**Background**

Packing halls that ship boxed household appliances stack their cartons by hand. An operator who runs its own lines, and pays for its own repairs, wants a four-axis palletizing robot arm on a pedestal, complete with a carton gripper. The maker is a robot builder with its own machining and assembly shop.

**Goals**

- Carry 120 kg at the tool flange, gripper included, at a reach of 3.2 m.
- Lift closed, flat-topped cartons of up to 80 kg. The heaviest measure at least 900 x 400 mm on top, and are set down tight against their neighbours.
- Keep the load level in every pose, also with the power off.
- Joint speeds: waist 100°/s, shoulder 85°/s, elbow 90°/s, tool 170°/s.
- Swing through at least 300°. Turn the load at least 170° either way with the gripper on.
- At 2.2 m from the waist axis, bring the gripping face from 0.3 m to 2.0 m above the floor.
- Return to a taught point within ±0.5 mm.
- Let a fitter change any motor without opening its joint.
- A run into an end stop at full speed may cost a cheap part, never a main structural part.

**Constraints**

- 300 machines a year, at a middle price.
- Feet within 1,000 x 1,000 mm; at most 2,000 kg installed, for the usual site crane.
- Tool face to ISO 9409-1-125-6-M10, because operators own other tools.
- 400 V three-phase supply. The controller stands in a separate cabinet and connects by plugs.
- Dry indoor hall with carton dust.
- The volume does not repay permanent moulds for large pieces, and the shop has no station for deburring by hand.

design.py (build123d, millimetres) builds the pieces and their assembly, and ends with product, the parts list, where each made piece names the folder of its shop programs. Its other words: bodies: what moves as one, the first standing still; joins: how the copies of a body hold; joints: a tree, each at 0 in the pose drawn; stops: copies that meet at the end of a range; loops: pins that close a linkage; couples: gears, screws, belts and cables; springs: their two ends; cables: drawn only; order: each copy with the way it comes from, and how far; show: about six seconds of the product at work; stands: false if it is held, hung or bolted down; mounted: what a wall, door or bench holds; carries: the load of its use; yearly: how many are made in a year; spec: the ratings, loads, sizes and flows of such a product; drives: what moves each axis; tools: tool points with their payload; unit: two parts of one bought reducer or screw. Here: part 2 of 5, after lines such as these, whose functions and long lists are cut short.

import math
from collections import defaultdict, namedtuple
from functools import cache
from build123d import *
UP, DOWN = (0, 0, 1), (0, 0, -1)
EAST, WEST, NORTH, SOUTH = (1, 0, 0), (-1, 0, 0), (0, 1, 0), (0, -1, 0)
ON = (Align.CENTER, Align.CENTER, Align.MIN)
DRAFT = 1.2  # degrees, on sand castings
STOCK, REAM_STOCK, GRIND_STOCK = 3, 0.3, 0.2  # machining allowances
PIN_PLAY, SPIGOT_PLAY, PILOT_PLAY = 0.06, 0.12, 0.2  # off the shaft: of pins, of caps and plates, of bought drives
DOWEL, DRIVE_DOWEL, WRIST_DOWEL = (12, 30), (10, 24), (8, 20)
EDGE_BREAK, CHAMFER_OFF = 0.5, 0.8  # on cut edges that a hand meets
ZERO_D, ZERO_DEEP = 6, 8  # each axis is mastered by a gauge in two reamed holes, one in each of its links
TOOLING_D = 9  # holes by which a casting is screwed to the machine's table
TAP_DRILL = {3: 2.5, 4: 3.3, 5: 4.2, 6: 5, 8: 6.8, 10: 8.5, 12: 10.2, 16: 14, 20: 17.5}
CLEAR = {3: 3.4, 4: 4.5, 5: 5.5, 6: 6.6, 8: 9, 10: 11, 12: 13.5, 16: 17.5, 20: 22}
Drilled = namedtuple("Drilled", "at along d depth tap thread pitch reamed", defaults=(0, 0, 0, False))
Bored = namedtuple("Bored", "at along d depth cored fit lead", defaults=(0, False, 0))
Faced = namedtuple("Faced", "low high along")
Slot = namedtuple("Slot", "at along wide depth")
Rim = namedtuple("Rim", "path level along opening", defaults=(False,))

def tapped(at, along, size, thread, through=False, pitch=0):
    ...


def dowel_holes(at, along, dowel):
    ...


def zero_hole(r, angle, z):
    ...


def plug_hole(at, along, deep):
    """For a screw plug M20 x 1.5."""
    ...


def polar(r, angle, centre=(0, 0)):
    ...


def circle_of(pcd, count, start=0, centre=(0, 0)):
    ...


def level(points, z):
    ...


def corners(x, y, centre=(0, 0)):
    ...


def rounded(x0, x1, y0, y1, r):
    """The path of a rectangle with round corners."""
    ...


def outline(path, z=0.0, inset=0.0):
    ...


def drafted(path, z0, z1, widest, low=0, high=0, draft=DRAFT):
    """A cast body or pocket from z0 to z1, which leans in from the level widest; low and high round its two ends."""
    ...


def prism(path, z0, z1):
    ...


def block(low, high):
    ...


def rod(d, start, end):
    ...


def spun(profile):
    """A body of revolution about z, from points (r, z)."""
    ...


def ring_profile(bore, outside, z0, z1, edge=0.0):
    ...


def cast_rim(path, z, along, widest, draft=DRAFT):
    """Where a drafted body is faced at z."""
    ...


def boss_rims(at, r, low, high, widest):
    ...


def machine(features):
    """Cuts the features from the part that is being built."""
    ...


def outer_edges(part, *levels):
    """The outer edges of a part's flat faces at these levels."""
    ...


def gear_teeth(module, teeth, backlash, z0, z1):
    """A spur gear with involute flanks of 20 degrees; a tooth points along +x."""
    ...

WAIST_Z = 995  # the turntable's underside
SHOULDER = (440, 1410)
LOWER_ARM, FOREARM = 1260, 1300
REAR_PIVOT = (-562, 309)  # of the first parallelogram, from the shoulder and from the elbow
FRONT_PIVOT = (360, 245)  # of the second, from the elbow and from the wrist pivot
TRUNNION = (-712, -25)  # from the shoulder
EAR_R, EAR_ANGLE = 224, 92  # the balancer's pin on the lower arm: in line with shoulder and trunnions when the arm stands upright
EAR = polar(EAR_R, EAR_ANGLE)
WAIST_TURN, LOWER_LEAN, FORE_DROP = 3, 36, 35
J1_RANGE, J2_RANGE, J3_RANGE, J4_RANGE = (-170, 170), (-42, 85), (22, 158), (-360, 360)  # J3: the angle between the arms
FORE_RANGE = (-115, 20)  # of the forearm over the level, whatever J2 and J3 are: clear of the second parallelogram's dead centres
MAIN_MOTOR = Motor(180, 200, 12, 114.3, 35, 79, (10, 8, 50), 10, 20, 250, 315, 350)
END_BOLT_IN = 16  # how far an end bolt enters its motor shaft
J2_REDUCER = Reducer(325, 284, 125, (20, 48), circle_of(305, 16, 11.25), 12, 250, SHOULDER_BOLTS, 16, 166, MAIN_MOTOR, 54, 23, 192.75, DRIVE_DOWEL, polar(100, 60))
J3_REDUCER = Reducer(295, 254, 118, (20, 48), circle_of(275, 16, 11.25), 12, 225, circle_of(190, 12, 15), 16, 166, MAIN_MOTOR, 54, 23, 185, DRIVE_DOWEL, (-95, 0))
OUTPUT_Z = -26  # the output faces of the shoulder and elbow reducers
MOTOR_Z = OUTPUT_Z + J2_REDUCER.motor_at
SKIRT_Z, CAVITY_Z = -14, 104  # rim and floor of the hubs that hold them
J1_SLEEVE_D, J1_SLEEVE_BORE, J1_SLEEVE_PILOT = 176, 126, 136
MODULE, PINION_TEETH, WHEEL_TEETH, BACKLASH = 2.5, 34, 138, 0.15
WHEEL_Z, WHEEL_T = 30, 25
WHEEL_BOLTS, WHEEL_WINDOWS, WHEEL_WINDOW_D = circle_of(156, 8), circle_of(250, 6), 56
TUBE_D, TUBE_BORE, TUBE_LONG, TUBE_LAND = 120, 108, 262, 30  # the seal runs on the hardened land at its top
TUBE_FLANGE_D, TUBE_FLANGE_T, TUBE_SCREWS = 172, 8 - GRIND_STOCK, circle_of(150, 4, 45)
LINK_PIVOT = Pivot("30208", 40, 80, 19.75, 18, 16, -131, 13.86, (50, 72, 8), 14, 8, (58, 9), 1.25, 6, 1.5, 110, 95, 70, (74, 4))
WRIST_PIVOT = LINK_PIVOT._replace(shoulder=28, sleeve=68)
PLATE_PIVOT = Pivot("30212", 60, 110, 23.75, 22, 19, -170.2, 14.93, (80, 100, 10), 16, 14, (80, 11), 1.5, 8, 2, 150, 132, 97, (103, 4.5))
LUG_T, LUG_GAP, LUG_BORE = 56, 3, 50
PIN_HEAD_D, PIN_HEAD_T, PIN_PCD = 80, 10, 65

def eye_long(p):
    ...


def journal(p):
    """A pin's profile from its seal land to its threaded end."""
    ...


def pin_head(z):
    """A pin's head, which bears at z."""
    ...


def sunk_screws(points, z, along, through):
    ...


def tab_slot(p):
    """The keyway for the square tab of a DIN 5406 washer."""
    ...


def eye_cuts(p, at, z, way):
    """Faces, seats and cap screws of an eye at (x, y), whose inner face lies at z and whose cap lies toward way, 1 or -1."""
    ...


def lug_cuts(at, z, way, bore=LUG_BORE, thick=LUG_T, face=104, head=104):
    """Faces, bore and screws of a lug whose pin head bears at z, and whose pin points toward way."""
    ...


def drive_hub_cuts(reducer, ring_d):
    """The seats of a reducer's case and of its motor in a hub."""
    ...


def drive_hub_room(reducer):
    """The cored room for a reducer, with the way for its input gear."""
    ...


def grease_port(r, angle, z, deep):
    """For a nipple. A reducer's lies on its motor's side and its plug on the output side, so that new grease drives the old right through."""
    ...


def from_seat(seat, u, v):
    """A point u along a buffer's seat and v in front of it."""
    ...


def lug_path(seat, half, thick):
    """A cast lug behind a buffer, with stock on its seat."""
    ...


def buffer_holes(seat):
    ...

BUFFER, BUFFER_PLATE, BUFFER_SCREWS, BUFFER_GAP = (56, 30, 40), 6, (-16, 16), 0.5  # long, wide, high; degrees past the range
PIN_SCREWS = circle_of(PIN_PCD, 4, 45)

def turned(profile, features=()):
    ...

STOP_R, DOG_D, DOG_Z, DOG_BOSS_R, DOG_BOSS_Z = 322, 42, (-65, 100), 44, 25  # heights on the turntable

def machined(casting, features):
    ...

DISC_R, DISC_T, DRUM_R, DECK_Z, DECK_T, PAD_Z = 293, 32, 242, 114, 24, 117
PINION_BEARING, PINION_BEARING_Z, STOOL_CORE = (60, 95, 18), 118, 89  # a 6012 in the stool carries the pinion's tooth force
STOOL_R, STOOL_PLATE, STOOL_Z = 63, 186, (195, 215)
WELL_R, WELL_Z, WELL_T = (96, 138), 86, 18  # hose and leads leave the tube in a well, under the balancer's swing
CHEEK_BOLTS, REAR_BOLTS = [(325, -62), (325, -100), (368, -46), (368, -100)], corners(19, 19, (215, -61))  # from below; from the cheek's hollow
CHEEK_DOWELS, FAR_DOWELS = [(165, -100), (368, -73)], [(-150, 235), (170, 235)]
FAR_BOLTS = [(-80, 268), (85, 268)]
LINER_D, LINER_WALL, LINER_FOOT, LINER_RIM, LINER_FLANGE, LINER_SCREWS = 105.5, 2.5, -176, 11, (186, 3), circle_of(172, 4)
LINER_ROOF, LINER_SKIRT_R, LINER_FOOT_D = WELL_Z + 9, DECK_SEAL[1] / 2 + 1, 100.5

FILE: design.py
TUBE_PROFILE = [(TUBE_BORE / 2 + 2, 0), (TUBE_D / 2 - 1, 0), (TUBE_D / 2, 1), (TUBE_D / 2, TUBE_LONG - 4), (TUBE_D / 2 - 1.5, TUBE_LONG),
                (TUBE_BORE / 2 + 2, TUBE_LONG), (TUBE_BORE / 2, TUBE_LONG - 2), (TUBE_BORE / 2, 2)]
DOG_R = (DOG_D - PIN_PLAY) / 2
DOG_PROFILE = [(0, DOG_Z[0]), (DOG_R - 2, DOG_Z[0]), (DOG_R, DOG_Z[0] + 2), (DOG_R, DOG_Z[1] - 1), (DOG_R - 1, DOG_Z[1]), (0, DOG_Z[1])]
DOG_CUTS = [tapped([(0, 0, DOG_Z[1])], DOWN, 12, 29)]
WHEEL_CUTS = [Drilled(level(WHEEL_BOLTS, WHEEL_T), DOWN, CLEAR[8], WHEEL_T + 1), Bored([(0, 0, WHEEL_T)], DOWN, J1_SLEEVE_PILOT, WHEEL_T + 0.5, J1_SLEEVE_PILOT - 3, True)]
# The pinion's z = 0 is the end of the motor's shaft.
PINION_FACE = (WHEEL_Z - 2 - STOOL_Z[1] + MAIN_MOTOR.shaft_long, WHEEL_Z + WHEEL_T + 2 - STOOL_Z[1] + MAIN_MOTOR.shaft_long)
PINION_BOLT, PINION_SOCKET, PINION_HUB_R, PINION_SHANK_R = 110, MAIN_MOTOR.shaft_long - 10, 29, 34
PINION_SEAT = (PINION_BEARING_Z - STOOL_Z[1] + MAIN_MOTOR.shaft_long, PINION_BEARING_Z + PINION_BEARING[2] - STOOL_Z[1] + MAIN_MOTOR.shaft_long)
PINION_TIP_R = MODULE * (PINION_TEETH + 2) / 2
PINION_PROFILE = [(9, PINION_FACE[0]), (PINION_TIP_R, PINION_FACE[0]), (PINION_TIP_R, PINION_FACE[1]), (PINION_SHANK_R, PINION_FACE[1]),
                  (PINION_SHANK_R, PINION_SEAT[0]), (PINION_BEARING[0] / 2, PINION_SEAT[0]), (PINION_BEARING[0] / 2, PINION_SEAT[1]), (PINION_HUB_R, PINION_SEAT[1] + 3),
                  (PINION_HUB_R, PINION_SOCKET - 1), (PINION_HUB_R - 1, PINION_SOCKET), (MAIN_MOTOR.shaft / 2 + 1, PINION_SOCKET), (MAIN_MOTOR.shaft / 2, PINION_SOCKET - 1),
                  (MAIN_MOTOR.shaft / 2, 0), (CLEAR[10] / 2, 0), (CLEAR[10] / 2, END_BOLT_IN - PINION_BOLT), (9, END_BOLT_IN - PINION_BOLT)]
KEY_AT = 8  # from a shaft's end to its key


def keyway_top(motor):
    return motor.shaft / 2 + motor.key[1] * 0.4 + 0.2


def make_cable_tube():
    return turned(TUBE_PROFILE)


def make_tube_flange():
    with BuildPart() as flange:
        Cylinder(TUBE_FLANGE_D / 2, TUBE_FLANGE_T, align=ON)
        Hole(TUBE_D / 2 + 0.2)
        with Locations(*TUBE_SCREWS):
            Hole(CLEAR[6] / 2)
    return flange.part


def make_stop_dog():
    return turned(DOG_PROFILE, DOG_CUTS)


def liner_face(out):
    """From foot to flange, so far from the face that lies toward the tube."""
    return [(LINER_FOOT_D / 2 - out, LINER_FOOT), (LINER_D / 2 - out, LINER_ROOF + out), (LINER_SKIRT_R - 1 + out, LINER_ROOF + out), (LINER_SKIRT_R + out, WELL_Z + LINER_FLANGE[1] * out / LINER_WALL)]


def make_tube_liner():
    flange_d, flange_t = LINER_FLANGE
    with BuildPart() as liner:
        with BuildSketch(Plane.XZ) as section:
            Polygon(*liner_face(0), (flange_d / 2, WELL_Z), (flange_d / 2, WELL_Z + flange_t), *liner_face(LINER_WALL)[::-1], align=None)
            for out, radii in ((0, (LINER_RIM, 1)), (LINER_WALL, (LINER_RIM + LINER_WALL, LINER_WALL, 1))):
                for corner, radius in zip(liner_face(out)[1:], radii):
                    fillet(section.vertices().sort_by_distance(corner)[0], radius)
        revolve(axis=Axis.Z)
        machine([Drilled(level(LINER_SCREWS, WELL_Z + flange_t), DOWN, CLEAR[5], flange_t + 1)])
    return liner.part


def make_waist_wheel():
    with BuildPart() as wheel:
        add(gear_teeth(MODULE, WHEEL_TEETH, BACKLASH, 0, WHEEL_T))
        with Locations(*level(WHEEL_WINDOWS, WHEEL_T)):
            Hole(WHEEL_WINDOW_D / 2)
        machine(WHEEL_CUTS)
    return wheel.part


def make_waist_pinion():
    with BuildPart() as pinion:
        add(gear_teeth(MODULE, PINION_TEETH, BACKLASH, *PINION_FACE))
        add(rod(2 * PINION_SHANK_R + 4, (0, 0, PINION_FACE[1]), (0, 0, PINION_SOCKET)))
        add(spun([(r + (r == PINION_TIP_R), z) for r, z in PINION_PROFILE]), mode=Mode.INTERSECT)
        wide = MAIN_MOTOR.key[0] / 2  # DIN 6885 keyway
        add(block((0, -wide, KEY_AT - 4), (keyway_top(MAIN_MOTOR), wide, PINION_SOCKET)), mode=Mode.SUBTRACT)
    return pinion.part


# Cheek, far bracket and bridge are drawn about the shoulder axis.
FOOT_Y = WAIST_Z + PAD_Z - SHOULDER[1]
HUB_R, HUB_RING_Z, HUB_RING_D, CHEEK_Z, CHEEK_PARTING = 181, 165, 322, (20, 150), 104
BALANCER_Z = -69
BRACKET_Z, TRUNNION_LUG, TRUNNION_D, TRUNNION_BOSS_R = (82, 112), (78, 113), 40, 46  # the near one; the far one lies mirrored about the balancer
BRIDGE_Y, BRIDGE_X, BRIDGE_BOLT_Z = 78, (-717, -587), 100
BRIDGE_BOLT_X = (BRIDGE_X[0] + 25, BRIDGE_X[1] - 25)
CHEEK_PATH = [(-280, FOOT_Y + 7, 12), (-60, FOOT_Y + 7, 12), (0, 0, HUB_R - 4), -400, (-280, 45, 12)]
CHEEK_POCKETS = [rounded(-272, -212, FOOT_Y + 14, 24, 10), rounded(-190, -118, FOOT_Y + 14, -40, 10), [(-90, FOOT_Y + 24, 10), (-72, FOOT_Y + 24, 10), (50, -110, 10), (-90, -110, 10)]]
CHEEK_HOLLOW = [(-254, FOOT_Y + 62, 14), (-62, FOOT_Y + 62, 14), (50, -95, 14), (-120, 80, 14), (-254, 20, 14)]
BRACKET_TOP = [(BRIDGE_X[1] - 10, BRIDGE_Y - 6, 10), (BRIDGE_X[0] + 10, BRIDGE_Y - 6, 10), (BRIDGE_X[0] - 8, 56, -8), (*TRUNNION, 72)]
NEAR_BRACKET_PATH = [(-688, -180, 12), (-470, -180, 12), (-340, -140, -30), (-280, -100, 10), (-280, 32, 10), (BRIDGE_X[1] + 14, 58, -12), *BRACKET_TOP]
FAR_BRACKET_PATH = [(-628, FOOT_Y + 5, 10), (-228, FOOT_Y + 5, 10), (-527, -411, 300), (-441, 51, -140), *BRACKET_TOP]
FAR_BOSS_W, FAR_BOSS_H = 44, 52
STOP_BLOCK = (190, 236, -12, 30)  # on the lower arm: radii, and angles from its axis
STOP_AT_R, BUFFER_Z = 213, 0
BUFFER_ANGLES = (90 - J2_RANGE[1] + STOP_BLOCK[2] - BUFFER_GAP, 90 - J2_RANGE[0] + STOP_BLOCK[3] + BUFFER_GAP)
# Seat and direction of each shoulder buffer.
BUFFER_SEATS = [((*polar(BUFFER[2], a + turn, polar(STOP_AT_R, a)), BUFFER_Z), (*polar(1, a - turn), 0)) for a, turn in zip(BUFFER_ANGLES, (-90, 90))]
CHEEK_POCKET_Z, CHEEK_FOOT_T = 122, 45
CHEEK_HOLDER, CHEEK_TOOLING = (-201, -165), [(-620, -130), (-400, -20), (-235, -10), (-154, -215)]
FAR_TOOLING = [(-590, -250), (-330, -265), (-630, -70)]


def mirrored(z):
    return 2 * BALANCER_Z - z


def on_foot(points):
    """Points of the deck, as the cheek and the far bracket see them."""
    return [(x - SHOULDER[0], FOOT_Y, -y) for x, y in points]


def bridge_seat(z0, z1, bolts):
    return [Faced((BRIDGE_X[0] - 4, BRIDGE_Y, z0 - 1), (BRIDGE_X[1] + 4, BRIDGE_Y + 6, z1 + 1), SOUTH),
            tapped([(x, BRIDGE_Y, bolts) for x in BRIDGE_BOLT_X], SOUTH, 12, 29), dowel_holes([(sum(BRIDGE_X) / 2, BRIDGE_Y, bolts)], SOUTH, DRIVE_DOWEL)]


TRUNNION_LUG_T, FAR_PARTING = TRUNNION_LUG[1] - TRUNNION_LUG[0], mirrored(BRACKET_Z[0]) - 6
CHEEK_PILOTS = [Drilled([(*at, BRACKET_Z[1]) for at in CHEEK_TOOLING[:2]] + [(*at, CHEEK_POCKET_Z) for at in CHEEK_TOOLING[2:]], DOWN, TOOLING_D, 31)]
CHEEK_CUTS = [*drive_hub_cuts(J2_REDUCER, HUB_RING_D),
              *lug_cuts(TRUNNION, TRUNNION_LUG[1], -1, TRUNNION_D, TRUNNION_LUG_T),
              *bridge_seat(*BRACKET_Z, BRIDGE_BOLT_Z),
              Faced((-296, FOOT_Y - 7, CHEEK_Z[0] - 1), (-40, FOOT_Y, CHEEK_Z[1] + 1), NORTH),
              Slot([(x, FOOT_Y + CHEEK_FOOT_T + 10, CHEEK_Z[0] - 1) for x in (-260, -190)], UP, 20, 79),
              Drilled(on_foot(REAR_BOLTS), NORTH, CLEAR[20], CHEEK_FOOT_T + 1),
              tapped(on_foot(CHEEK_BOLTS), NORTH, 20, 34),
              dowel_holes(on_foot(CHEEK_DOWELS), NORTH, DOWEL),
              tapped([(*CHEEK_HOLDER, CHEEK_Z[1])], DOWN, 10, 14),
              *map(buffer_holes, BUFFER_SEATS), zero_hole(HUB_R - 2, 270, 0), grease_port(HUB_R - 0.5, 10, 85, 46),
              cast_rim([(*TRUNNION, TRUNNION_BOSS_R)], TRUNNION_LUG[0], UP, CHEEK_PARTING), Rim([(0, 0, J2_REDUCER.outside / 2 + 4)], SKIRT_Z, UP, True)]
FAR_PILOTS = [Drilled(level(FAR_TOOLING, mirrored(BRACKET_Z[0])), DOWN, TOOLING_D, 31)]
FAR_CUTS = [*lug_cuts(TRUNNION, mirrored(TRUNNION_LUG[1]), 1, TRUNNION_D, TRUNNION_LUG_T),
            *bridge_seat(mirrored(BRACKET_Z[1]), mirrored(BRACKET_Z[0]), mirrored(BRIDGE_BOLT_Z)),
            Faced((-640, FOOT_Y - 7, -291), (-214, FOOT_Y, mirrored(BRACKET_Z[0]) + 1), NORTH),
            *[Faced((x - 26, FOOT_Y + FAR_BOSS_H, -291), (x + 26, FOOT_Y + FAR_BOSS_H + 6, -251), SOUTH) for x, _, _ in on_foot(FAR_BOLTS)],
            Drilled(on_foot(FAR_BOLTS), NORTH, CLEAR[20], FAR_BOSS_H + 1),
            dowel_holes(on_foot(FAR_DOWELS), NORTH, DOWEL),
            cast_rim([(*TRUNNION, TRUNNION_BOSS_R)], mirrored(TRUNNION_LUG[0]), DOWN, FAR_PARTING)]


def stop_lugs():
    """The lugs that carry the two shoulder buffers."""
    front, rear = BUFFER_SEATS
    nose = [from_seat(front, 30, -52), from_seat(front, 30, 0), from_seat(front, -45, 0), (60, -150), (45, -186)]
    heel = [from_seat(rear, 45, 0), from_seat(rear, -45, 0), from_seat(rear, -45, -40), from_seat(rear, 45, -40)]
    return [prism([(*p, 0) for p in nose], SKIRT_Z, 34), prism([(*p, 0) for p in heel], SKIRT_Z, CHEEK_PARTING - 2)]


@cache
def cheek_outside():
    with BuildPart() as cheek:
        add(drafted(CHEEK_PATH, *CHEEK_Z, CHEEK_PARTING, 5, 5))
        for pocket in CHEEK_POCKETS:
            add(drafted(pocket, CHEEK_POCKET_Z, CHEEK_Z[1] + 1, CHEEK_Z[1] + 1, low=5, draft=2), mode=Mode.SUBTRACT)
        add(drafted(CHEEK_HOLLOW, CHEEK_Z[0] - 1, CHEEK_PARTING - 4, CHEEK_Z[0] - 1, high=6, draft=2), mode=Mode.SUBTRACT)
        add(drafted([(0, 0, HUB_R)], SKIRT_Z - STOCK, HUB_RING_Z, CHEEK_PARTING, high=6))
        add(drafted([(0, 0, HUB_RING_D / 2)], MOTOR_Z + STOCK, HUB_RING_Z + 1, HUB_RING_Z + 1, low=4, draft=2), mode=Mode.SUBTRACT)
        add(drafted(NEAR_BRACKET_PATH, *BRACKET_Z, CHEEK_PARTING, 4, 4))
        add(drafted([(*TRUNNION, TRUNNION_BOSS_R)], TRUNNION_LUG[0] - STOCK, TRUNNION_LUG[1] + STOCK, CHEEK_PARTING))
        add(stop_lugs())
    return cheek.part


@cache
def cheek_casting():
    with BuildPart() as cheek:
        add(cheek_outside())
        add(drive_hub_room(J2_REDUCER), mode=Mode.SUBTRACT)
        add(rod(TRUNNION_D - 10, (*TRUNNION, 60), (*TRUNNION, 130)), mode=Mode.SUBTRACT)
    return cheek.part


def make_shoulder_cheek():
    return machined(cheek_casting(), CHEEK_CUTS + CHEEK_PILOTS)


@cache
def far_bracket_casting():
    with BuildPart() as bracket:
        add(drafted(FAR_BRACKET_PATH, mirrored(BRACKET_Z[1]), mirrored(BRACKET_Z[0]), FAR_PARTING, 4, 4))
        add(drafted([(*TRUNNION, TRUNNION_BOSS_R)], mirrored(TRUNNION_LUG[1]) - STOCK, mirrored(TRUNNION_LUG[0]) + STOCK, FAR_PARTING))
        for x, _, z in on_foot(FAR_BOLTS):
            add(drafted(rounded(x - FAR_BOSS_W / 2, x + FAR_BOSS_W / 2, FOOT_Y - 4, FOOT_Y + FAR_BOSS_H + 4, 7), z - 20, FAR_PARTING - 4, FAR_PARTING - 4, low=4))
        add(rod(TRUNNION_D - 10, (*TRUNNION, -270), (*TRUNNION, -200)), mode=Mode.SUBTRACT)
    return bracket.part


def make_far_bracket():
    return machined(far_bracket_casting(), FAR_CUTS + FAR_PILOTS)


REAR_EYE_Z = -69  # the rear link's face toward the bridge
BRIDGE_LUG = (REAR_EYE_Z + LUG_GAP, REAR_EYE_Z + LUG_GAP + LUG_T)
BRIDGE_PARTING, BRIDGE_LEG_H, BRIDGE_FOOT_T = sum(BRIDGE_LUG) / 2, 85, 25
# Half of the arch, inside and outside: distance from the balancer's middle, height over the brackets.
ARCH_INSIDE = [(151, -4), (151, 22), (112, 80), (58, 114), (0, 122)]
ARCH_OUTSIDE = [(187, -4), (187, BRIDGE_LEG_H + 3), (152, BRIDGE_LEG_H + 4), (128, 116), (70, 152), (0, 162)]
BRIDGE_BOSS_R = 45
BRIDGE_LUG_PATH = [(BRIDGE_X[0] + 18, 216, 14), (BRIDGE_X[1] - 18, 216, 14), (*REAR_PIVOT, 54)]


def bridge_bolts(high):
    return [(x, BRIDGE_Y + high, z) for x in BRIDGE_BOLT_X for z in (BRIDGE_BOLT_Z, mirrored(BRIDGE_BOLT_Z))]


def bridge_foot(side):
    """The rim of a foot's sole, which narrows with the draft."""
    z0, z1 = sorted(BALANCER_Z + side * arch[0][0] for arch in (ARCH_INSIDE, ARCH_OUTSIDE))
    r = 3 * EDGE_BREAK
    corner = lambda z, up, end: (z + up * r, BRIDGE_X[end] + (1 - 2 * end) * (abs(z - BRIDGE_PARTING) * math.tan(math.radians(DRAFT)) + r), r)
    return Rim([corner(z1, -1, 0), corner(z1, -1, 1), corner(z0, 1, 1), corner(z0, 1, 0)], BRIDGE_Y, NORTH)


BRIDGE_DOWELS = [(sum(BRIDGE_X) / 2, BRIDGE_Y, z) for z in (BRIDGE_BOLT_Z, mirrored(BRIDGE_BOLT_Z))]
BRIDGE_CUTS = [*lug_cuts(REAR_PIVOT, BRIDGE_LUG[1], -1, head=96, face=96),
               *[Faced((BRIDGE_X[0] - 2, BRIDGE_Y - 6, z0), (BRIDGE_X[1] + 2, BRIDGE_Y, z1), NORTH) for z0, z1 in ((80, 120), (mirrored(120), mirrored(80)))],
               *[Slot([(x, y, z), (x, y, z + math.copysign(20, z))], SOUTH, 20, y - BRIDGE_Y - BRIDGE_FOOT_T) for x, y, z in bridge_bolts(BRIDGE_LEG_H + 5)],
               Drilled(bridge_bolts(BRIDGE_FOOT_T), SOUTH, CLEAR[12], BRIDGE_FOOT_T + 1), dowel_holes(BRIDGE_DOWELS, NORTH, DRIVE_DOWEL),
               *boss_rims(REAR_PIVOT, BRIDGE_BOSS_R, *BRIDGE_LUG, BRIDGE_PARTING), bridge_foot(1), bridge_foot(-1)]


@cache
def bridge_casting():
    both = lambda half: [(BALANCER_Z + z, BRIDGE_Y + y) for z, y in half] + [(BALANCER_Z - z, BRIDGE_Y + y) for z, y in half[-2::-1]]
    inside, outside = both(ARCH_INSIDE), both(ARCH_OUTSIDE)
    with BuildPart() as bridge:
        with BuildSketch(Plane.ZY.offset(-BRIDGE_X[1] - 5)):
            with BuildLine():
                Polyline(inside[1], inside[0], *outside[:3])
                Spline(*outside[2:-2])
                Polyline(*outside[-3:], inside[-1], inside[-2])
                Spline(*inside[-2:0:-1])
            make_face()
        extrude(amount=BRIDGE_X[1] - BRIDGE_X[0] + 10)
        add(drafted(rounded(*BRIDGE_X, 0, 400, 10), -300, 160, BRIDGE_PARTING), mode=Mode.INTERSECT)
        add(drafted(BRIDGE_LUG_PATH, BRIDGE_LUG[0] + 4, BRIDGE_LUG[1] - 4, BRIDGE_PARTING, 5, 5))
        add(drafted([(*REAR_PIVOT, BRIDGE_BOSS_R)], BRIDGE_LUG[0] - STOCK, BRIDGE_LUG[1] + STOCK, BRIDGE_PARTING))
        add(rod(LUG_BORE - 10, (*REAR_PIVOT, -80), (*REAR_PIVOT, 0)), mode=Mode.SUBTRACT)
    return bridge.part


def make_link_bridge():
    return machined(bridge_casting(), BRIDGE_CUTS)


# ---------------------------------------------------------------- balancer
# Drawn along z from the trunnions

CAN_D, CAN_WALL, CAN_Z, CAN_END_T, CAN_END_R = 260, 8, (-200, 345), 16, 12
CAN_BORE, CAN_FLANGE_HOLE = CAN_D - 2 * CAN_WALL, CAN_D + 0.4
CAN_FLANGE, CAN_PLATE_T, CAN_BOLTS = rounded(-150, 150, -140, 140, 60), 25, corners(115, 105)
CAN_BOSS_D, CAN_BOSS_Y, BUSH_WALL = 70, (CAN_BORE / 2, 144.5), 2
ROD_D, ROD_THREAD, ROD_PITCH, ROD_LONG, ROD_ENDS = 40, 30, 2, 540, (46, 34)  # between its shoulders; its two threaded ends
PISTON_D, PISTON_T, ROD_NUT, EYE_NECK, EYE_R = 236, 20, (46, 24), 95, 55  # the piston runs clear of the can

PISTON_HUB_D, PISTON_WELL_D, PISTON_HUB_H = 100, 68, 26  # its hub reaches into the core spring, and takes the nut
# The rod runs in two greased bushes, behind a wiper, in a guide that reaches into the can.
GUIDE_D, GUIDE_LONG, GUIDE_FLANGE, GUIDE_SCREWS, GUIDE_BUSH, WIPER = 58, 200, (92, 20), circle_of(76, 4, 45), 40, (ROD_D, 50, 5)
# The springs draw the lower arm upright from either side. They are ground flat, shot-peened and preset, and neighbours are wound opposite ways.
SPRINGS = {"outer": (236, 22, 8.5, 720), "inner": (180, 17, 11.5, 730), "core": (134, 13, 15.5, 625)}  # outside, wire, active coils, free length
SPRING_RING_H, SPRING_RING_WALL, SPRING_RING_GAP = 16, 4, 1  # a ring stands between two springs at each end, and centres both
SPRING_RING_PROFILE, CORE_RING_PROFILE = (ring_profile(bore, bore + 2 * SPRING_RING_WALL, 0, SPRING_RING_H, 1) for bore in (SPRINGS[k][0] + 2 * SPRING_RING_GAP for k in ("inner", "core")))
BALANCER_PIN = polar(EAR_R, EAR_ANGLE + 90 - LOWER_LEAN)
BALANCER_SPAN = math.dist(TRUNNION, BALANCER_PIN)
BALANCER_TILT = math.degrees(math.atan2(BALANCER_PIN[1] - TRUNNION[1], BALANCER_PIN[0] - TRUNNION[0]))
ROD_Z = BALANCER_SPAN - EYE_NECK - ROD_LONG
PISTON_Z = ROD_Z - PISTON_HUB_H  # the face on which the springs bear
SPRING_LONG = CAN_Z[1] - PISTON_Z
CAN_TUBE_CUTS = [Bored([(0, side * (CAN_D / 2 + 1), 0)], (0, -side, 0), CAN_BOSS_D, 17) for side in (1, -1)]
CAN_END_PROFILE = [(0, -CAN_END_T), (CAN_D / 2, -CAN_END_T), (CAN_D / 2, 0), (CAN_BORE / 2 - 1.5, 0), (CAN_BORE / 2 - 1.5, 3), (CAN_BORE / 2 - 2.5, 4), (0, 4)]
CAN_END_CUTS = [tapped([(0, 0, -CAN_END_T)], UP, 20, CAN_END_T + 4, True, 1.5)]  # a jack screw here holds the rod out while the pins go in or out
CAN_FLANGE_CUTS = [tapped(level(CAN_BOLTS, CAN_PLATE_T), DOWN, 16, CAN_PLATE_T, True)]
CAN_COVER_HOLE = GUIDE_D - 4
CAN_COVER_CUTS = [Bored([(0, 0, CAN_PLATE_T)], DOWN, GUIDE_D, CAN_PLATE_T + 0.5, CAN_COVER_HOLE, True, 1), tapped(level(GUIDE_SCREWS, CAN_PLATE_T), DOWN, 5, 14),
                  Drilled(level(CAN_BOLTS, CAN_PLATE_T), DOWN, CLEAR[16], CAN_PLATE_T + 1)]
CAN_BOSS_PROFILE = ring_profile(TRUNNION_D + 2 * BUSH_WALL, CAN_BOSS_D - 0.2, *CAN_BOSS_Y, 0.5)
TRUNNION_LONG = TRUNNION_LUG[1] - BALANCER_Z - CAN_BORE / 2 - 2
TRUNNION_R = (TRUNNION_D - PIN_PLAY) / 2
TRUNNION_PROFILE = [*pin_head(0), (TRUNNION_R, 0), (TRUNNION_R, TRUNNION_LONG - 1.5), (TRUNNION_D / 2 - 1, TRUNNION_LONG), (0, TRUNNION_LONG)]
TRUNNION_CUTS = sunk_screws(PIN_SCREWS, -PIN_HEAD_T, UP, PIN_HEAD_T)
ROD_EYE_PATH = [(0, 0, EYE_R + 1), -30, (2 - EYE_NECK, 24, 6), (2 - EYE_NECK, -24, 6), -30]
ROD_EYE_CUTS = [*eye_cuts(LINK_PIVOT, (0, 0), 0, 1), Faced((-EYE_NECK - 6, -34, -STOCK - 1), (-EYE_NECK, 34, eye_long(LINK_PIVOT) + STOCK + 1), EAST),
                tapped([(-EYE_NECK, 0, eye_long(LINK_PIVOT) / 2)], EAST, ROD_THREAD, ROD_ENDS[1] + 2, pitch=ROD_PITCH)]
GUIDE_CUTS = [*sunk_screws(GUIDE_SCREWS, GUIDE_FLANGE[1], DOWN, GUIDE_FLANGE[1]), grease_port(GUIDE_FLANGE[0] / 2, 0, 8, 26)]


def guide_profile():
    """z = 0 lies on the can's cover."""
    r, seat, (flange_d, top), end = (GUIDE_D - PIN_PLAY) / 2, ROD_D / 2 + BUSH_WALL, GUIDE_FLANGE, -GUIDE_LONG
    outside = [(r - 1, end), (r, end + 1), (r, 0), (flange_d / 2, 0), (flange_d / 2, top - 1), (flange_d / 2 - 1, top)]
    front = [(WIPER[1] / 2 + 0.5, top), (WIPER[1] / 2, top - 0.5), (WIPER[1] / 2, top - WIPER[2]), (seat + 0.5, top - WIPER[2]), (seat, top - WIPER[2] - 0.5), (seat, -GUIDE_BUSH)]
    return outside + front + [(seat - 1, -GUIDE_BUSH), (seat - 1, end + GUIDE_BUSH), (seat, end + GUIDE_BUSH), (seat, end + 0.5), (seat + 0.5, end)]


def rod_profile():
    r, thread, root = (ROD_D - PIN_PLAY) / 2, ROD_THREAD / 2, ROD_THREAD / 2 - 1.5
    end = lambda long, z, way: [(0, z + way * long), (thread - 2, z + way * long), (thread, z + way * (long - 2)), (thread, z + way * 4), (root, z + way * 4), (root, z), (r - 1, z), (r, z - way * 2)]
    return end(ROD_ENDS[0], 0, -1) + end(ROD_ENDS[1], ROD_LONG, 1)[::-1]


def piston_profile():
    """z = 0 is the springs' seat."""
    bore, well, hub, rim = (d / 2 for d in (ROD_THREAD + 0.2, PISTON_WELL_D, PISTON_HUB_D, PISTON_D))
    back, floor, top, edge = -PISTON_T, PISTON_HUB_H - PISTON_T, PISTON_HUB_H, EDGE_BREAK
    outside = [(rim - edge, back), (rim, back + edge), (rim, -edge), (rim - edge, 0), (hub + 2, 0), (hub, 2), (hub, top - edge), (hub - edge, top)]
    return outside + [(bore + edge, top), (bore, top - edge), (bore, floor + edge), (bore + edge, floor), (well - 2, floor), (well, floor - 2), (well, back + edge), (well + edge, back)]


def make_can_tube():
    return turned(ring_profile(CAN_BORE, CAN_D, *CAN_Z), CAN_TUBE_CUTS)


def make_can_end():
    with BuildPart() as end:
        add(spun(CAN_END_PROFILE))
        fillet(end.edges().filter_by(GeomType.CIRCLE).sort_by(Axis.Z)[0], CAN_END_R)
        machine(CAN_END_CUTS)
    return end.part


def can_plate(hole, features):
    with BuildPart() as plate:
        extrude(Face(outline(CAN_FLANGE), [outline([(0, 0, hole / 2)])]), CAN_PLATE_T, UP)
        chamfer(outer_edges(plate, 0, CAN_PLATE_T), EDGE_BREAK)
        machine(features)
    return plate.part


def make_can_flange():
    return can_plate(CAN_FLANGE_HOLE, CAN_FLANGE_CUTS)


def make_can_cover():
    return can_plate(CAN_COVER_HOLE, CAN_COVER_CUTS)


def make_can_boss():
    return turned(CAN_BOSS_PROFILE)


def make_trunnion_pin():
    return turned(TRUNNION_PROFILE, TRUNNION_CUTS)


def make_balancer_rod():
    return turned(rod_profile())


def make_rod_guide():
    return turned(guide_profile(), GUIDE_CUTS)


def make_spring_ring():
    return turned(SPRING_RING_PROFILE)


def make_core_ring():
    return turned(CORE_RING_PROFILE)


def make_balancer_piston():
    return turned(piston_profile())


def rod_eye_casting():
    long = eye_long(LINK_PIVOT)
    with BuildPart() as eye:
        add(drafted(ROD_EYE_PATH, 6, long - 6, long / 2, 3, 3))
        add(drafted([(0, 0, EYE_R + 1.5)], -STOCK, long + STOCK, long / 2))
        add(rod(LINK_PIVOT.seal[1] - 8, (0, 0, -10), (0, 0, long + 10)), mode=Mode.SUBTRACT)
    return eye.part


def make_rod_eye():
    return machined(rod_eye_casting(), ROD_EYE_CUTS)


def coil(outside, wire, *_):
    """The room of a coil spring as fitted."""
    return turned(ring_profile(outside - 2 * wire, outside, 0, SPRING_LONG))


def make_outer_spring():
    return coil(*SPRINGS["outer"])


def make_inner_spring():
    return coil(*SPRINGS["inner"])


def make_core_spring():
    return coil(*SPRINGS["core"])


# ---------------------------------------------------------------- lower arm

ARM_Z, ARM_PARTING, ARM_WALL = (-165, -20), -110, 14
ARM_HUB_R, ARM_HEAD_R, ARM_SWEEP = 183, 146, 3300
ARM_HEAD = (LOWER_ARM, 0)
ARM_PATH = [(0, 0, ARM_HUB_R), -ARM_SWEEP, (*ARM_HEAD, ARM_HEAD_R), -ARM_SWEEP]
ARM_ROOM_PATH = [(203, -101, 25), -ARM_SWEEP, (1095, -82, 25), (1095, 82, 25), -ARM_SWEEP, (203, 101, 25)]
EAR_BOSS_R = 44
EAR_PATH, EAR_TOP = [(*EAR, 58), -70, (0, 0, ARM_HUB_R - 6), -90], ARM_PARTING + 2
EYE_ROOM_PATH = [(*polar(EAR_R + 26, EAR_ANGLE + 2), EYE_R + 32)]  # a hollow in the hub's rim, in which the rod's eye swings
CUP_R, CUP_FLOOR, CUP_BOSS, CUP_RIBS, CUP_RIB_T = 155, -60, (110, 74), (60, 180, 300), 14
HEAD_CUP_R, HEAD_BOSS, HEAD_BOSS_Z = 118, (144, 80), -162
ARM_HOLES, ARM_HOLE_D = [(386, 0), (885, 0)], 72
ARM_HOLDERS = [(320, 0), (930, 0)]
ELBOW_BLOCK, ELBOW_BLOCK_Z = (970, 1026, -42, 42), 11
ARM_FACE_Z, HEAD_STEP = -21.5, 1028  # the arm is faced where the reducers' cases and their screws pass over it
ARM_THREADS = [(595, -37, 10), (595, 0, 6)]  # for the user's own holders
ELBOW_ZERO_R = 186
STOP_BLOCK_Z = 16
EAR_Z = BALANCER_Z - eye_long(LINK_PIVOT) / 2 - LUG_GAP - LUG_T  # where the pin's head bears
SHAFT_BOLTS = circle_of(114, 6)
ARM_PILOTS = [Drilled(level(ARM_HOLES, ARM_Z[0]), UP, TOOLING_D, ARM_WALL + 1), Drilled(level([polar(138, a) for a in (120, 240)], ARM_Z[1]), DOWN, TOOLING_D, ARM_Z[1] - CUP_FLOOR + 1)]


def at_head(points):
    return [(LOWER_ARM + x, y) for x, y in points]


def stop_block():
    inner, outer, first, last = STOP_BLOCK
    corner = lambda r, angle, way: (*polar(r, angle + way * math.degrees(math.asin(5 / r))), 5)
    return [corner(inner + 5, first, 1), corner(outer - 5, first, 1), (0, 0, outer), corner(outer - 5, last, -1), corner(inner + 5, last, -1), (0, 0, -inner)]


HEAD_FACE = Faced((HEAD_STEP, -ARM_HEAD_R, ARM_FACE_Z), (LOWER_ARM + ARM_HEAD_R, ARM_HEAD_R, ARM_Z[1]), DOWN)
GREASE_WAY_Z = (OUTPUT_Z + CUP_FLOOR) / 2  # the elbow's old grease leaves by the head's floor
ARM_CUTS = [Bored([(0, 0, ARM_Z[1])], DOWN, J2_REDUCER.outside + 10, ARM_Z[1] - ARM_FACE_Z), HEAD_FACE,
            Bored([(0, 0, ARM_FACE_Z)], DOWN, J2_REDUCER.output, ARM_FACE_Z - OUTPUT_Z, 0, True, 0.5),
            Bored([(*ARM_HEAD, ARM_FACE_Z)], DOWN, J3_REDUCER.output, ARM_FACE_Z - OUTPUT_Z, 0, True, 0.5),
            dowel_holes(level([J2_REDUCER.out_dowel, *at_head([J3_REDUCER.out_dowel])], OUTPUT_Z), DOWN, DRIVE_DOWEL),
            Drilled([(*ARM_HEAD, OUTPUT_Z)], DOWN, 14, OUTPUT_Z - GREASE_WAY_Z),
            plug_hole((0, 0, CUP_FLOOR), UP, OUTPUT_Z - CUP_FLOOR + 1), plug_hole((LOWER_ARM + ARM_HEAD_R - 1, 0, GREASE_WAY_Z), WEST, ARM_HEAD_R + 4),
            zero_hole(ARM_HUB_R - 1, 180, -40), Drilled([(LOWER_ARM - ELBOW_ZERO_R, 0, ARM_FACE_Z)], DOWN, ZERO_D, ZERO_DEEP, reamed=True),
            *[tapped([(x, y, ARM_Z[1])], DOWN, size, ARM_WALL, True) for x, y, size in ARM_THREADS],
            Faced((160, -56, STOP_BLOCK_Z), (240, 124, STOP_BLOCK_Z + STOCK + 1), DOWN),
            *lug_cuts(EAR, EAR_Z, 1, face=96, head=86),
            Bored(level(J2_REDUCER.out_bolts + at_head(J3_REDUCER.out_bolts), CUP_FLOOR), UP, 26, 2),
            Bored([(*ARM_HEAD, HEAD_BOSS_Z - STOCK)], UP, HEAD_BOSS[0] + 8, STOCK, HEAD_BOSS[1] - 8),
            Bored([(*ARM_HEAD, HEAD_BOSS_Z)], UP, HEAD_BOSS[1], 17, HEAD_BOSS[1] - 8, True, 1),
            Drilled(level(J2_REDUCER.out_bolts + at_head(J3_REDUCER.out_bolts), OUTPUT_Z), DOWN, CLEAR[16], OUTPUT_Z - CUP_FLOOR),
            tapped(level(at_head(SHAFT_BOLTS), HEAD_BOSS_Z), UP, 10, 21),
            tapped(level(ARM_HOLDERS, ARM_Z[0]), UP, 10, ARM_WALL, True),
            Rim([(0, 0, J2_REDUCER.outside / 2 + 5)], ARM_Z[1], DOWN, True), Rim([(*ARM_HEAD, HEAD_BOSS[0] / 2)], HEAD_BOSS_Z, UP),
            cast_rim(stop_block(), STOP_BLOCK_Z, DOWN, ARM_Z[1] - 8), cast_rim([(*EAR, EAR_BOSS_R)], EAR_Z + LUG_T, DOWN, ARM_PARTING)]


@cache
def lower_arm_rooms():
    """What the cores leave free: the hollow with its two openings, the shoulder's ribbed cup, the head's cup, the ear's hole."""
    hollow = drafted(ARM_ROOM_PATH, ARM_Z[0] + ARM_WALL, ARM_Z[1] - ARM_WALL, ARM_PARTING, 12, 8).fuse(*[rod(ARM_HOLE_D, (*at, -60), (*at, ARM_Z[1] + 5)) for at in ARM_HOLES])
    bottom = ARM_Z[0] - 10
    with BuildPart() as cup:
        add(drafted([(0, 0, CUP_R)], bottom, CUP_FLOOR, bottom, high=8))
        add(drafted([(0, 0, CUP_BOSS[0] / 2 + 2)], ARM_Z[0] + 4, CUP_FLOOR + 1, CUP_FLOOR + 1, low=4), mode=Mode.SUBTRACT)
        for angle in CUP_RIBS:
            add(block((CUP_BOSS[0] / 2 - 8, -CUP_RIB_T / 2, ARM_Z[0] + 10), (CUP_R + 5, CUP_RIB_T / 2, CUP_FLOOR + 1)).rotate(Axis.Z, angle), mode=Mode.SUBTRACT)
        add(drafted([(0, 0, CUP_BOSS[1] / 2)], bottom + 1, CUP_FLOOR, bottom + 1, high=6))
    with BuildPart() as head:
        add(drafted([(*ARM_HEAD, HEAD_CUP_R)], bottom, CUP_FLOOR, bottom, high=5))
        add(rod(HEAD_BOSS[0], (*ARM_HEAD, HEAD_BOSS_Z - STOCK), (*ARM_HEAD, CUP_FLOOR + 1)), mode=Mode.SUBTRACT)
        add(rod(HEAD_BOSS[1] - 8, (*ARM_HEAD, bottom + 1), (*ARM_HEAD, CUP_FLOOR)))
    return [hollow, cup.part, head.part, rod(LUG_BORE - 10, (*EAR, bottom), (*EAR, -95))]


@cache
def lower_arm_outside():
    with BuildPart() as arm:
        add(drafted(ARM_PATH, *ARM_Z, ARM_PARTING, 18, 10))
        add(drafted(EAR_PATH, EAR_Z - STOCK, EAR_TOP, ARM_PARTING, low=6))
        add(drafted(EYE_ROOM_PATH, EAR_TOP, ARM_Z[1] + 1, ARM_Z[1] + 1), mode=Mode.SUBTRACT)
        add(drafted([(*EAR, EAR_BOSS_R)], ARM_PARTING, EAR_Z + LUG_T + STOCK, ARM_PARTING))
        add(drafted(stop_block(), ARM_Z[1] - 8, STOP_BLOCK_Z + STOCK, ARM_Z[1] - 8))
        add(drafted(rounded(*ELBOW_BLOCK, 7), ARM_Z[1] - 1, ELBOW_BLOCK_Z, ARM_Z[1] - 1, high=3))
    return arm.part


@cache
def lower_arm_casting():
    with BuildPart() as arm:
        add(lower_arm_outside())
        for room in lower_arm_rooms():
            add(room, mode=Mode.SUBTRACT)
    return arm.part


def make_lower_arm():
    return machined(lower_arm_casting(), ARM_CUTS + ARM_PILOTS)


# ---------------------------------------------------------------- forearm

FORE_HUB_R, FORE_RING_Z, FORE_RING_D, FORE_PARTING, FORE_WALL, FORE_EDGE = 169, 160, 296, 50, 11, 17
# x, y0, y1, z0, z1
FORE_ROWS = [(0, -152, 160, 15, 140), (130, -129, 155, 15, 140), (260, -105, 149, 15, 140), (390, -83, 141, 11, 137), (520, -66, 132, 3, 131), (650, -55, 122, -6, 124),
             (780, -48, 111, -14, 116), (910, -45, 99, -23, 107), (1040, -45, 85, -32, 98), (1170, -48, 70, -40, 89), (1300, -52, 54, -46, 81)]
FORE_ROOM_X = (112, 1218)
FORE_CORE_HOLES, FORE_CORE_D = (400, 1000), 50  # in the top
WRIST_EYE_Z, WRIST_EYE_R = -52, 61
FORE_HOLDERS = [(215, 100, 145), (800, 36, 122)]
FORE_TOOLING = (1130, 10, 98)
ELBOW_BUFFER_Z, ELBOW_LUG, LUG_RIB = -1, (34, 36), (12, 130)  # a lug's half length and its thickness; the thickness and length of its rib
ZERO_LUG_Z = (10, FORE_PARTING + 4)
# A dog reaches from the forearm's far face to a buffer on the triangular plate, and ends the forearm's rise without loading the front link
FORE_DOG_AT, FORE_DOG_D, FORE_DOG_TIP_D = (320, 85), 60, 50
FORE_DOG_Z, FORE_DOG_CONE = (-226, 96), (-192, -60)
FORE_DOG_BOSS_R, FORE_DOG_BOSS_Z, FORE_DOG_CORE_Z = 50, (SKIRT_Z, 20), 118
SET_SCREW, SET_SCREW_Z, DOG_GROOVE_D, DOG_GROOVE_W = (12, 30), 60, 54, 13  # a set screw in a groove keeps the dog in its socket


def elbow_seat(angle, side):
    """Seat and direction of the buffer that meets this side of the lower arm's block, at this angle between the arms."""
    turn, x = 180 - angle - side * BUFFER_GAP, sum(ELBOW_BLOCK[:2]) / 2 - LOWER_ARM
    return (*polar(side * (ELBOW_BLOCK[3] + BUFFER[2]), turn + 90, polar(x, turn)), ELBOW_BUFFER_Z), (*polar(-side, turn + 90), 0)


ELBOW_SEATS = [elbow_seat(J3_RANGE[0], -1), elbow_seat(J3_RANGE[1], 1)]  # under the forearm, and on a tail behind its hub
FORE_DOG_CORE = FORE_DOG_D - 2 * STOCK
SET_SCREW_AT, SET_SCREW_SUNK = (FORE_DOG_AT[0], FORE_DOG_AT[1] + DOG_GROOVE_D / 2 + SET_SCREW[1], SET_SCREW_Z), 3
FORE_PILOTS = [Drilled([*FORE_HOLDERS, FORE_TOOLING], DOWN, TAP_DRILL[10], 40), Drilled([(x, y, z - 145) for x, y, z in [*FORE_HOLDERS, FORE_TOOLING]], UP, TAP_DRILL[10], 40)]
FORE_CUTS = [*drive_hub_cuts(J3_REDUCER, FORE_RING_D),
             Bored([(0, 0, FORE_RING_Z + STOCK)], DOWN, 2 * FORE_HUB_R + 4, STOCK, FORE_RING_D - 4),
             *eye_cuts(WRIST_PIVOT, (FOREARM, 0), WRIST_EYE_Z, 1),
             tapped(FORE_HOLDERS, DOWN, 10, 14),
             *[Slot([(*from_seat(seat, u, 10), SKIRT_Z - 1) for u in (-ELBOW_LUG[0], ELBOW_LUG[0])], UP, 20, BUFFER[1] - 0.5) for seat in ELBOW_SEATS],
             *map(buffer_holes, ELBOW_SEATS), grease_port(FORE_HUB_R - 0.5, 200, 76, 48),
             Bored([(*FORE_DOG_AT, FORE_DOG_BOSS_Z[0] - STOCK)], UP, 2 * FORE_DOG_BOSS_R + 4, STOCK, FORE_DOG_CORE),
             Bored([(*FORE_DOG_AT, FORE_DOG_BOSS_Z[0])], UP, FORE_DOG_D, FORE_DOG_Z[1] - FORE_DOG_BOSS_Z[0], FORE_DOG_CORE, True, 1),
             tapped([(FORE_DOG_AT[0], SET_SCREW_AT[1] + SET_SCREW_SUNK, SET_SCREW_Z)], SOUTH, SET_SCREW[0], SET_SCREW[1] + SET_SCREW_SUNK, True),
             cast_rim([(*FORE_DOG_AT, FORE_DOG_BOSS_R)], FORE_DOG_BOSS_Z[0], UP, FORE_DOG_BOSS_Z[1]),
             Drilled([(0, -ELBOW_ZERO_R, ZERO_LUG_Z[1])], DOWN, ZERO_D, ZERO_LUG_Z[1] - ZERO_LUG_Z[0] + 2, reamed=True),
             cast_rim([(0, 0, FORE_HUB_R)], FORE_RING_Z, DOWN, FORE_PARTING + 8), cast_rim([(0, 0, FORE_RING_D / 2)], FORE_RING_Z, DOWN, FORE_RING_Z + 5, 2)._replace(opening=True),
             *boss_rims((FOREARM, 0), WRIST_EYE_R, WRIST_EYE_Z, WRIST_EYE_Z + eye_long(WRIST_PIVOT), FORE_PARTING + 2)]


def limb(rows, wall=0):
    """A smooth body through sections with round edges, drafted both ways from the parting."""
    lean, r = math.tan(math.radians(1.5)), FORE_EDGE - wall * 0.8
    wires = []
    for x, y0, y1, z0, z1 in rows:
        y0, y1, z0, z1 = y0 + wall, y1 - wall, z0 + wall, z1 - wall
        up, down = (z1 - r - FORE_PARTING) * lean, (FORE_PARTING - z0 - r) * lean
        path = [(y1, FORE_PARTING, 0), (y1 - up - r, z1 - r, r), (y0 + up + r, z1 - r, r), (y0, FORE_PARTING, 0), (y0 + down + r, z0 + r, r), (y1 - down - r, z0 + r, r)]
        wires.append(Plane.YZ.offset(x) * outline(path))
    return Solid.make_loft(wires)


@cache
def forearm_room():
    with BuildPart() as room:
        add(limb(FORE_ROWS, FORE_WALL))
        add(block((FORE_ROOM_X[0], -200, -100), (FORE_ROOM_X[1], 200, 200)), mode=Mode.INTERSECT)
        add(rod(2 * FORE_HUB_R - 6, (0, 0, -100), (0, 0, 200)), mode=Mode.SUBTRACT)
        add(prism([(*FORE_DOG_AT, FORE_DOG_BOSS_R), (FORE_DOG_AT[0], FORE_HUB_R, FORE_DOG_BOSS_R)], SKIRT_Z, FORE_RING_Z), mode=Mode.SUBTRACT)  # the dog's boss ties three walls
        add([rod(FORE_CORE_D, (x, 40, FORE_PARTING), (x, 190, FORE_PARTING)) for x in FORE_CORE_HOLES])
    return room.part


def dog_socket():
    """As cored; the dog stops on the step that boring leaves."""
    return rod(FORE_DOG_CORE, (*FORE_DOG_AT, FORE_DOG_BOSS_Z[0] - STOCK), (*FORE_DOG_AT, FORE_DOG_CORE_Z))


@cache
def forearm_outside():
    with BuildPart() as arm:
        add(limb(FORE_ROWS))
        add(drafted([(0, 0, FORE_HUB_R)], SKIRT_Z - STOCK, FORE_RING_Z + STOCK, FORE_PARTING + 8))
        add(drafted([(0, 0, FORE_RING_D / 2)], MOTOR_Z + STOCK, FORE_RING_Z + 5, FORE_RING_Z + 5, low=4, draft=2), mode=Mode.SUBTRACT)
        add(drafted([(FOREARM, 0, WRIST_EYE_R)], WRIST_EYE_Z - STOCK, WRIST_EYE_Z + eye_long(WRIST_PIVOT) + STOCK, FORE_PARTING + 2))
        add(drafted(rounded(-22, 22, -FORE_HUB_R - 32, -FORE_HUB_R + 14, 7), *ZERO_LUG_Z, FORE_PARTING + 1, 3, 2))
        add(drafted([(*FORE_DOG_AT, FORE_DOG_BOSS_R)], FORE_DOG_BOSS_Z[0] - STOCK, FORE_DOG_BOSS_Z[1], FORE_DOG_BOSS_Z[1]))
        for x, y, z in FORE_HOLDERS:
            add(drafted([(x, y, 17)], z - 14, z, z - 14, high=3, draft=5))
        (front, tail), (half, thick), root = ELBOW_SEATS, ELBOW_LUG, FORE_ROWS[2][3] + 4
        corner = lambda seat, u, v: (*from_seat(seat, u, v), 6)
        add(drafted(lug_path(front, half, thick), SKIRT_Z, root, root))
        add(drafted([corner(tail, half - 6, -thick), corner(tail, half - 6, -3), corner(tail, -130, -3), (-95, 120, 6)], SKIRT_Z, FORE_PARTING + 6, FORE_PARTING + 2, high=3))
        with BuildSketch(Plane((*front[0][:2], 0), x_dir=-Vector(front[1]), z_dir=Vector(UP).cross(Vector(front[1])))):
            Polygon((thick, SKIRT_Z + 2), (LUG_RIB[1], root), (thick, root), align=None)
        extrude(amount=LUG_RIB[0] / 2, both=True)
    return arm.part


@cache
def forearm_casting():
    with BuildPart() as arm:
        add(forearm_outside())
        add(forearm_room(), mode=Mode.SUBTRACT)
        add(drive_hub_room(J3_REDUCER), mode=Mode.SUBTRACT)
        add(dog_socket(), mode=Mode.SUBTRACT)
        add(rod(WRIST_PIVOT.seal[1] - 8, (FOREARM, 0, -70), (FOREARM, 0, 110)), mode=Mode.SUBTRACT)
    return arm.part


def make_forearm():
    return machined(forearm_casting(), FORE_CUTS + FORE_PILOTS)


def forearm_dog_profile():
    (tip, end), nose, shank, root = FORE_DOG_Z, FORE_DOG_TIP_D / 2, (FORE_DOG_D - PIN_PLAY) / 2, DOG_GROOVE_D / 2
    low, high = SET_SCREW_Z - DOG_GROOVE_W / 2, SET_SCREW_Z + DOG_GROOVE_W / 2
    return [(0, tip), (nose - 1, tip), (nose, tip + 1), (nose, FORE_DOG_CONE[0]), (shank, FORE_DOG_CONE[1]),
            (shank, low), (root, low), (root, high), (shank, high), (shank, end - 1), (shank - 1, end), (0, end)]


def make_forearm_dog():
    return turned(forearm_dog_profile())


# ---------------------------------------------------------------- levelling linkage

EYE_LONG = eye_long(LINK_PIVOT)
FRONT_EYE_Z = -145  # the front link's face toward the wrist
LINK_T, LINK_WEB = 44, 14  # a link lies between z = 0 and z = -EYE_LONG
LINK_PARTING = -EYE_LONG / 2
FRONT_LINK_PATH = [(0, 0, EYE_R - 4), -90, (170, 0, 32), (FOREARM - 170, 0, 32), -90, (FOREARM, 0, EYE_R - 4), -90, (FOREARM - 170, 0, 32), (170, 0, 32), -90]
FRONT_POCKETS = [[(x - 90, 0, 20), (x + 90, 0, 20)] for x in (245, 515, 785, 1055)]
FRONT_HOLDERS = [(380, 0), (920, 0), (1195, 0)]
KNEE = (LOWER_ARM / 2, 120)
REAR_LINK_PATH = [(0, 0, EYE_R - 4), -150, (150, 38, 42), (KNEE[0], KNEE[1] - 1250, -1200), (LOWER_ARM - 150, 38, 42), -150, (LOWER_ARM, 0, EYE_R - 4), (KNEE[0], KNEE[1] - 850, 900)]
REAR_POCKETS = [[(170, 46, 30), (550, 117, 36)], [(LOWER_ARM - 550, 117, 36), (LOWER_ARM - 170, 46, 30)]]
REAR_HOLDERS, REAR_TOOLING = [KNEE, (105, 30)], [(LOWER_ARM - 105, 30)]


def link_cuts(long, first, holders):
    """The eye at x = 0 has its cap toward first, the other eye the opposite way."""
    face = lambda way: -EYE_LONG if way > 0 else 0
    return [*eye_cuts(LINK_PIVOT, (0, 0), face(first), first), *eye_cuts(LINK_PIVOT, (long, 0), face(-first), -first),
            *[rim for x in (0, long) for rim in boss_rims((x, 0), EYE_R + 1, -EYE_LONG, 0, LINK_PARTING)],
            tapped(level(holders, LINK_PARTING - LINK_T / 2), UP, 10, 14)]


def link_pilots(points):
    return [Drilled(level(points, LINK_PARTING - LINK_T / 2), UP, TAP_DRILL[10], LINK_T + 1)]


FRONT_LINK_CUTS, FRONT_LINK_PILOTS = link_cuts(FOREARM, 1, FRONT_HOLDERS), link_pilots(FRONT_HOLDERS)
REAR_LINK_CUTS, REAR_LINK_PILOTS = link_cuts(LOWER_ARM, -1, REAR_HOLDERS), link_pilots(REAR_HOLDERS + REAR_TOOLING)


def link_casting(path, pockets, long):
    low, high = LINK_PARTING - LINK_T / 2, LINK_PARTING + LINK_T / 2
    with BuildPart() as link:
        add(drafted(path, low, high, LINK_PARTING, 4, 4))
        for pocket in pockets:
            add(drafted(pocket, LINK_PARTING + LINK_WEB / 2, high + 1, high + 1, low=5, draft=5), mode=Mode.SUBTRACT)
            add(drafted(pocket, low - 1, LINK_PARTING - LINK_WEB / 2, low - 1, high=5, draft=5), mode=Mode.SUBTRACT)
        for x in (0, long):
            add(drafted([(x, 0, EYE_R + 1)], -EYE_LONG - STOCK, STOCK, LINK_PARTING))
            add(rod(LINK_PIVOT.seal[1] - 8, (x, 0, -80), (x, 0, 10)), mode=Mode.SUBTRACT)
    return link.part


def front_link_casting():
    return link_casting(FRONT_LINK_PATH, FRONT_POCKETS, FOREARM)


def rear_link_casting():
    return link_casting(REAR_LINK_PATH, REAR_POCKETS, LOWER_ARM)


def make_front_link():
    return machined(front_link_casting(), FRONT_LINK_CUTS + FRONT_LINK_PILOTS)


def make_rear_link():
    return machined(rear_link_casting(), REAR_LINK_CUTS + REAR_LINK_PILOTS)


# The triangular plate is drawn about the elbow
# It is thick, as the rear link lies well beside it, and bends it when the forearm runs against its stop
PLATE_EYE_Z, PLATE_HUB_R, PLATE_Z, PLATE_PARTING = -194, 80, (-268, -230), -249
PLATE_FRONT_Z = FRONT_EYE_Z - EYE_LONG - LUG_GAP - LUG_T  # where the pins' heads bear
PLATE_REAR_Z = REAR_EYE_Z - EYE_LONG - LUG_GAP - LUG_T
PLATE_PATH = [(0, 0, PLATE_HUB_R - 4), -900, (*FRONT_PIVOT, 50), (*REAR_PIVOT, 58), -1500]
PLATE_WINDOW = [(-10, 135, 45), (165, 222, 16), (-330, 258, 16)]
PLATE_TOOLING, PLATE_HOLDER = [(-420, 310), (160, 130)], (-100, 305)
PLATE_WELL_D, PLATE_BOSS_R = 88, (54, 62)  # at the front and at the rear pivot
PLATE_BUFFER_Z, PLATE_LUG, PLATE_LUG_TOP = -213, (34, 36), -196  # the lug's half length and its thickness


def plate_seat():
    """Seat and direction of the buffer that the forearm's dog meets at its highest."""
    turn = math.degrees(math.atan2(FORE_DOG_AT[1], FORE_DOG_AT[0])) + FORE_RANGE[1] + BUFFER_GAP
    return (*polar(FORE_DOG_TIP_D / 2 + BUFFER[2], turn + 90, polar(math.hypot(*FORE_DOG_AT), turn)), PLATE_BUFFER_Z), (*polar(-1, turn + 90), 0)


PLATE_SEAT = plate_seat()
PLATE_PILOTS = [Drilled(level([*PLATE_TOOLING, PLATE_HOLDER], PLATE_Z[0]), UP, TAP_DRILL[10], PLATE_Z[1] - PLATE_Z[0] + 1)]
PLATE_CUTS = [*eye_cuts(PLATE_PIVOT, (0, 0), PLATE_EYE_Z, -1), *lug_cuts(FRONT_PIVOT, PLATE_FRONT_Z, 1, face=116, head=116),
              *boss_rims((0, 0), PLATE_HUB_R, PLATE_EYE_Z - eye_long(PLATE_PIVOT), PLATE_EYE_Z, PLATE_PARTING),
              *boss_rims(FRONT_PIVOT, PLATE_BOSS_R[0], PLATE_FRONT_Z, PLATE_FRONT_Z + LUG_T, PLATE_PARTING),
              cast_rim([(*REAR_PIVOT, PLATE_BOSS_R[1])], PLATE_REAR_Z + LUG_T, DOWN, PLATE_PARTING, 2),
              Slot([(*from_seat(PLATE_SEAT, u, 10), PLATE_LUG_TOP) for u in (-PLATE_LUG[0], PLATE_LUG[0])], DOWN, 20, PLATE_LUG_TOP - PLATE_Z[1] - 1), buffer_holes(PLATE_SEAT),
              *lug_cuts(REAR_PIVOT, PLATE_REAR_Z, 1, face=130, head=PLATE_WELL_D - 4), tapped([(*PLATE_HOLDER, PLATE_Z[0])], UP, 10, 14)]
SHAFT_Z = PLATE_EYE_Z - HEAD_BOSS_Z  # the shaft's flange bears here, in the pivot's frame
SHAFT_FLANGE_T, SHAFT_SPIGOT_R = 14, (HEAD_BOSS[1] - PIN_PLAY) / 2
SHAFT_PROFILE = [(0, SHAFT_Z - 15), (HEAD_BOSS[1] / 2 - 1, SHAFT_Z - 15), (SHAFT_SPIGOT_R, SHAFT_Z - 14), (SHAFT_SPIGOT_R, SHAFT_Z), (70, SHAFT_Z),
                 (70, SHAFT_Z + SHAFT_FLANGE_T - 1), (69, SHAFT_Z + SHAFT_FLANGE_T), ((PLATE_PIVOT.seal[0] - PIN_PLAY) / 2, SHAFT_Z + SHAFT_FLANGE_T), *journal(PLATE_PIVOT)]

SHAFT_CUTS = [Drilled(level(SHAFT_BOLTS, SHAFT_Z + SHAFT_FLANGE_T), DOWN, CLEAR[10], SHAFT_FLANGE_T + 1), tab_slot(PLATE_PIVOT)]


def plate_rooms():
    return [rod(PLATE_PIVOT.seal[1] - 8, (0, 0, -290), (0, 0, -180)), rod(LUG_BORE - 10, (*FRONT_PIVOT, -290), (*FRONT_PIVOT, -200)),
            rod(LUG_BORE - 10, (*REAR_PIVOT, -200), (*REAR_PIVOT, -125)) + rod(PLATE_WELL_D, (*REAR_PIVOT, -275), (*REAR_PIVOT, PLATE_REAR_Z - STOCK))]
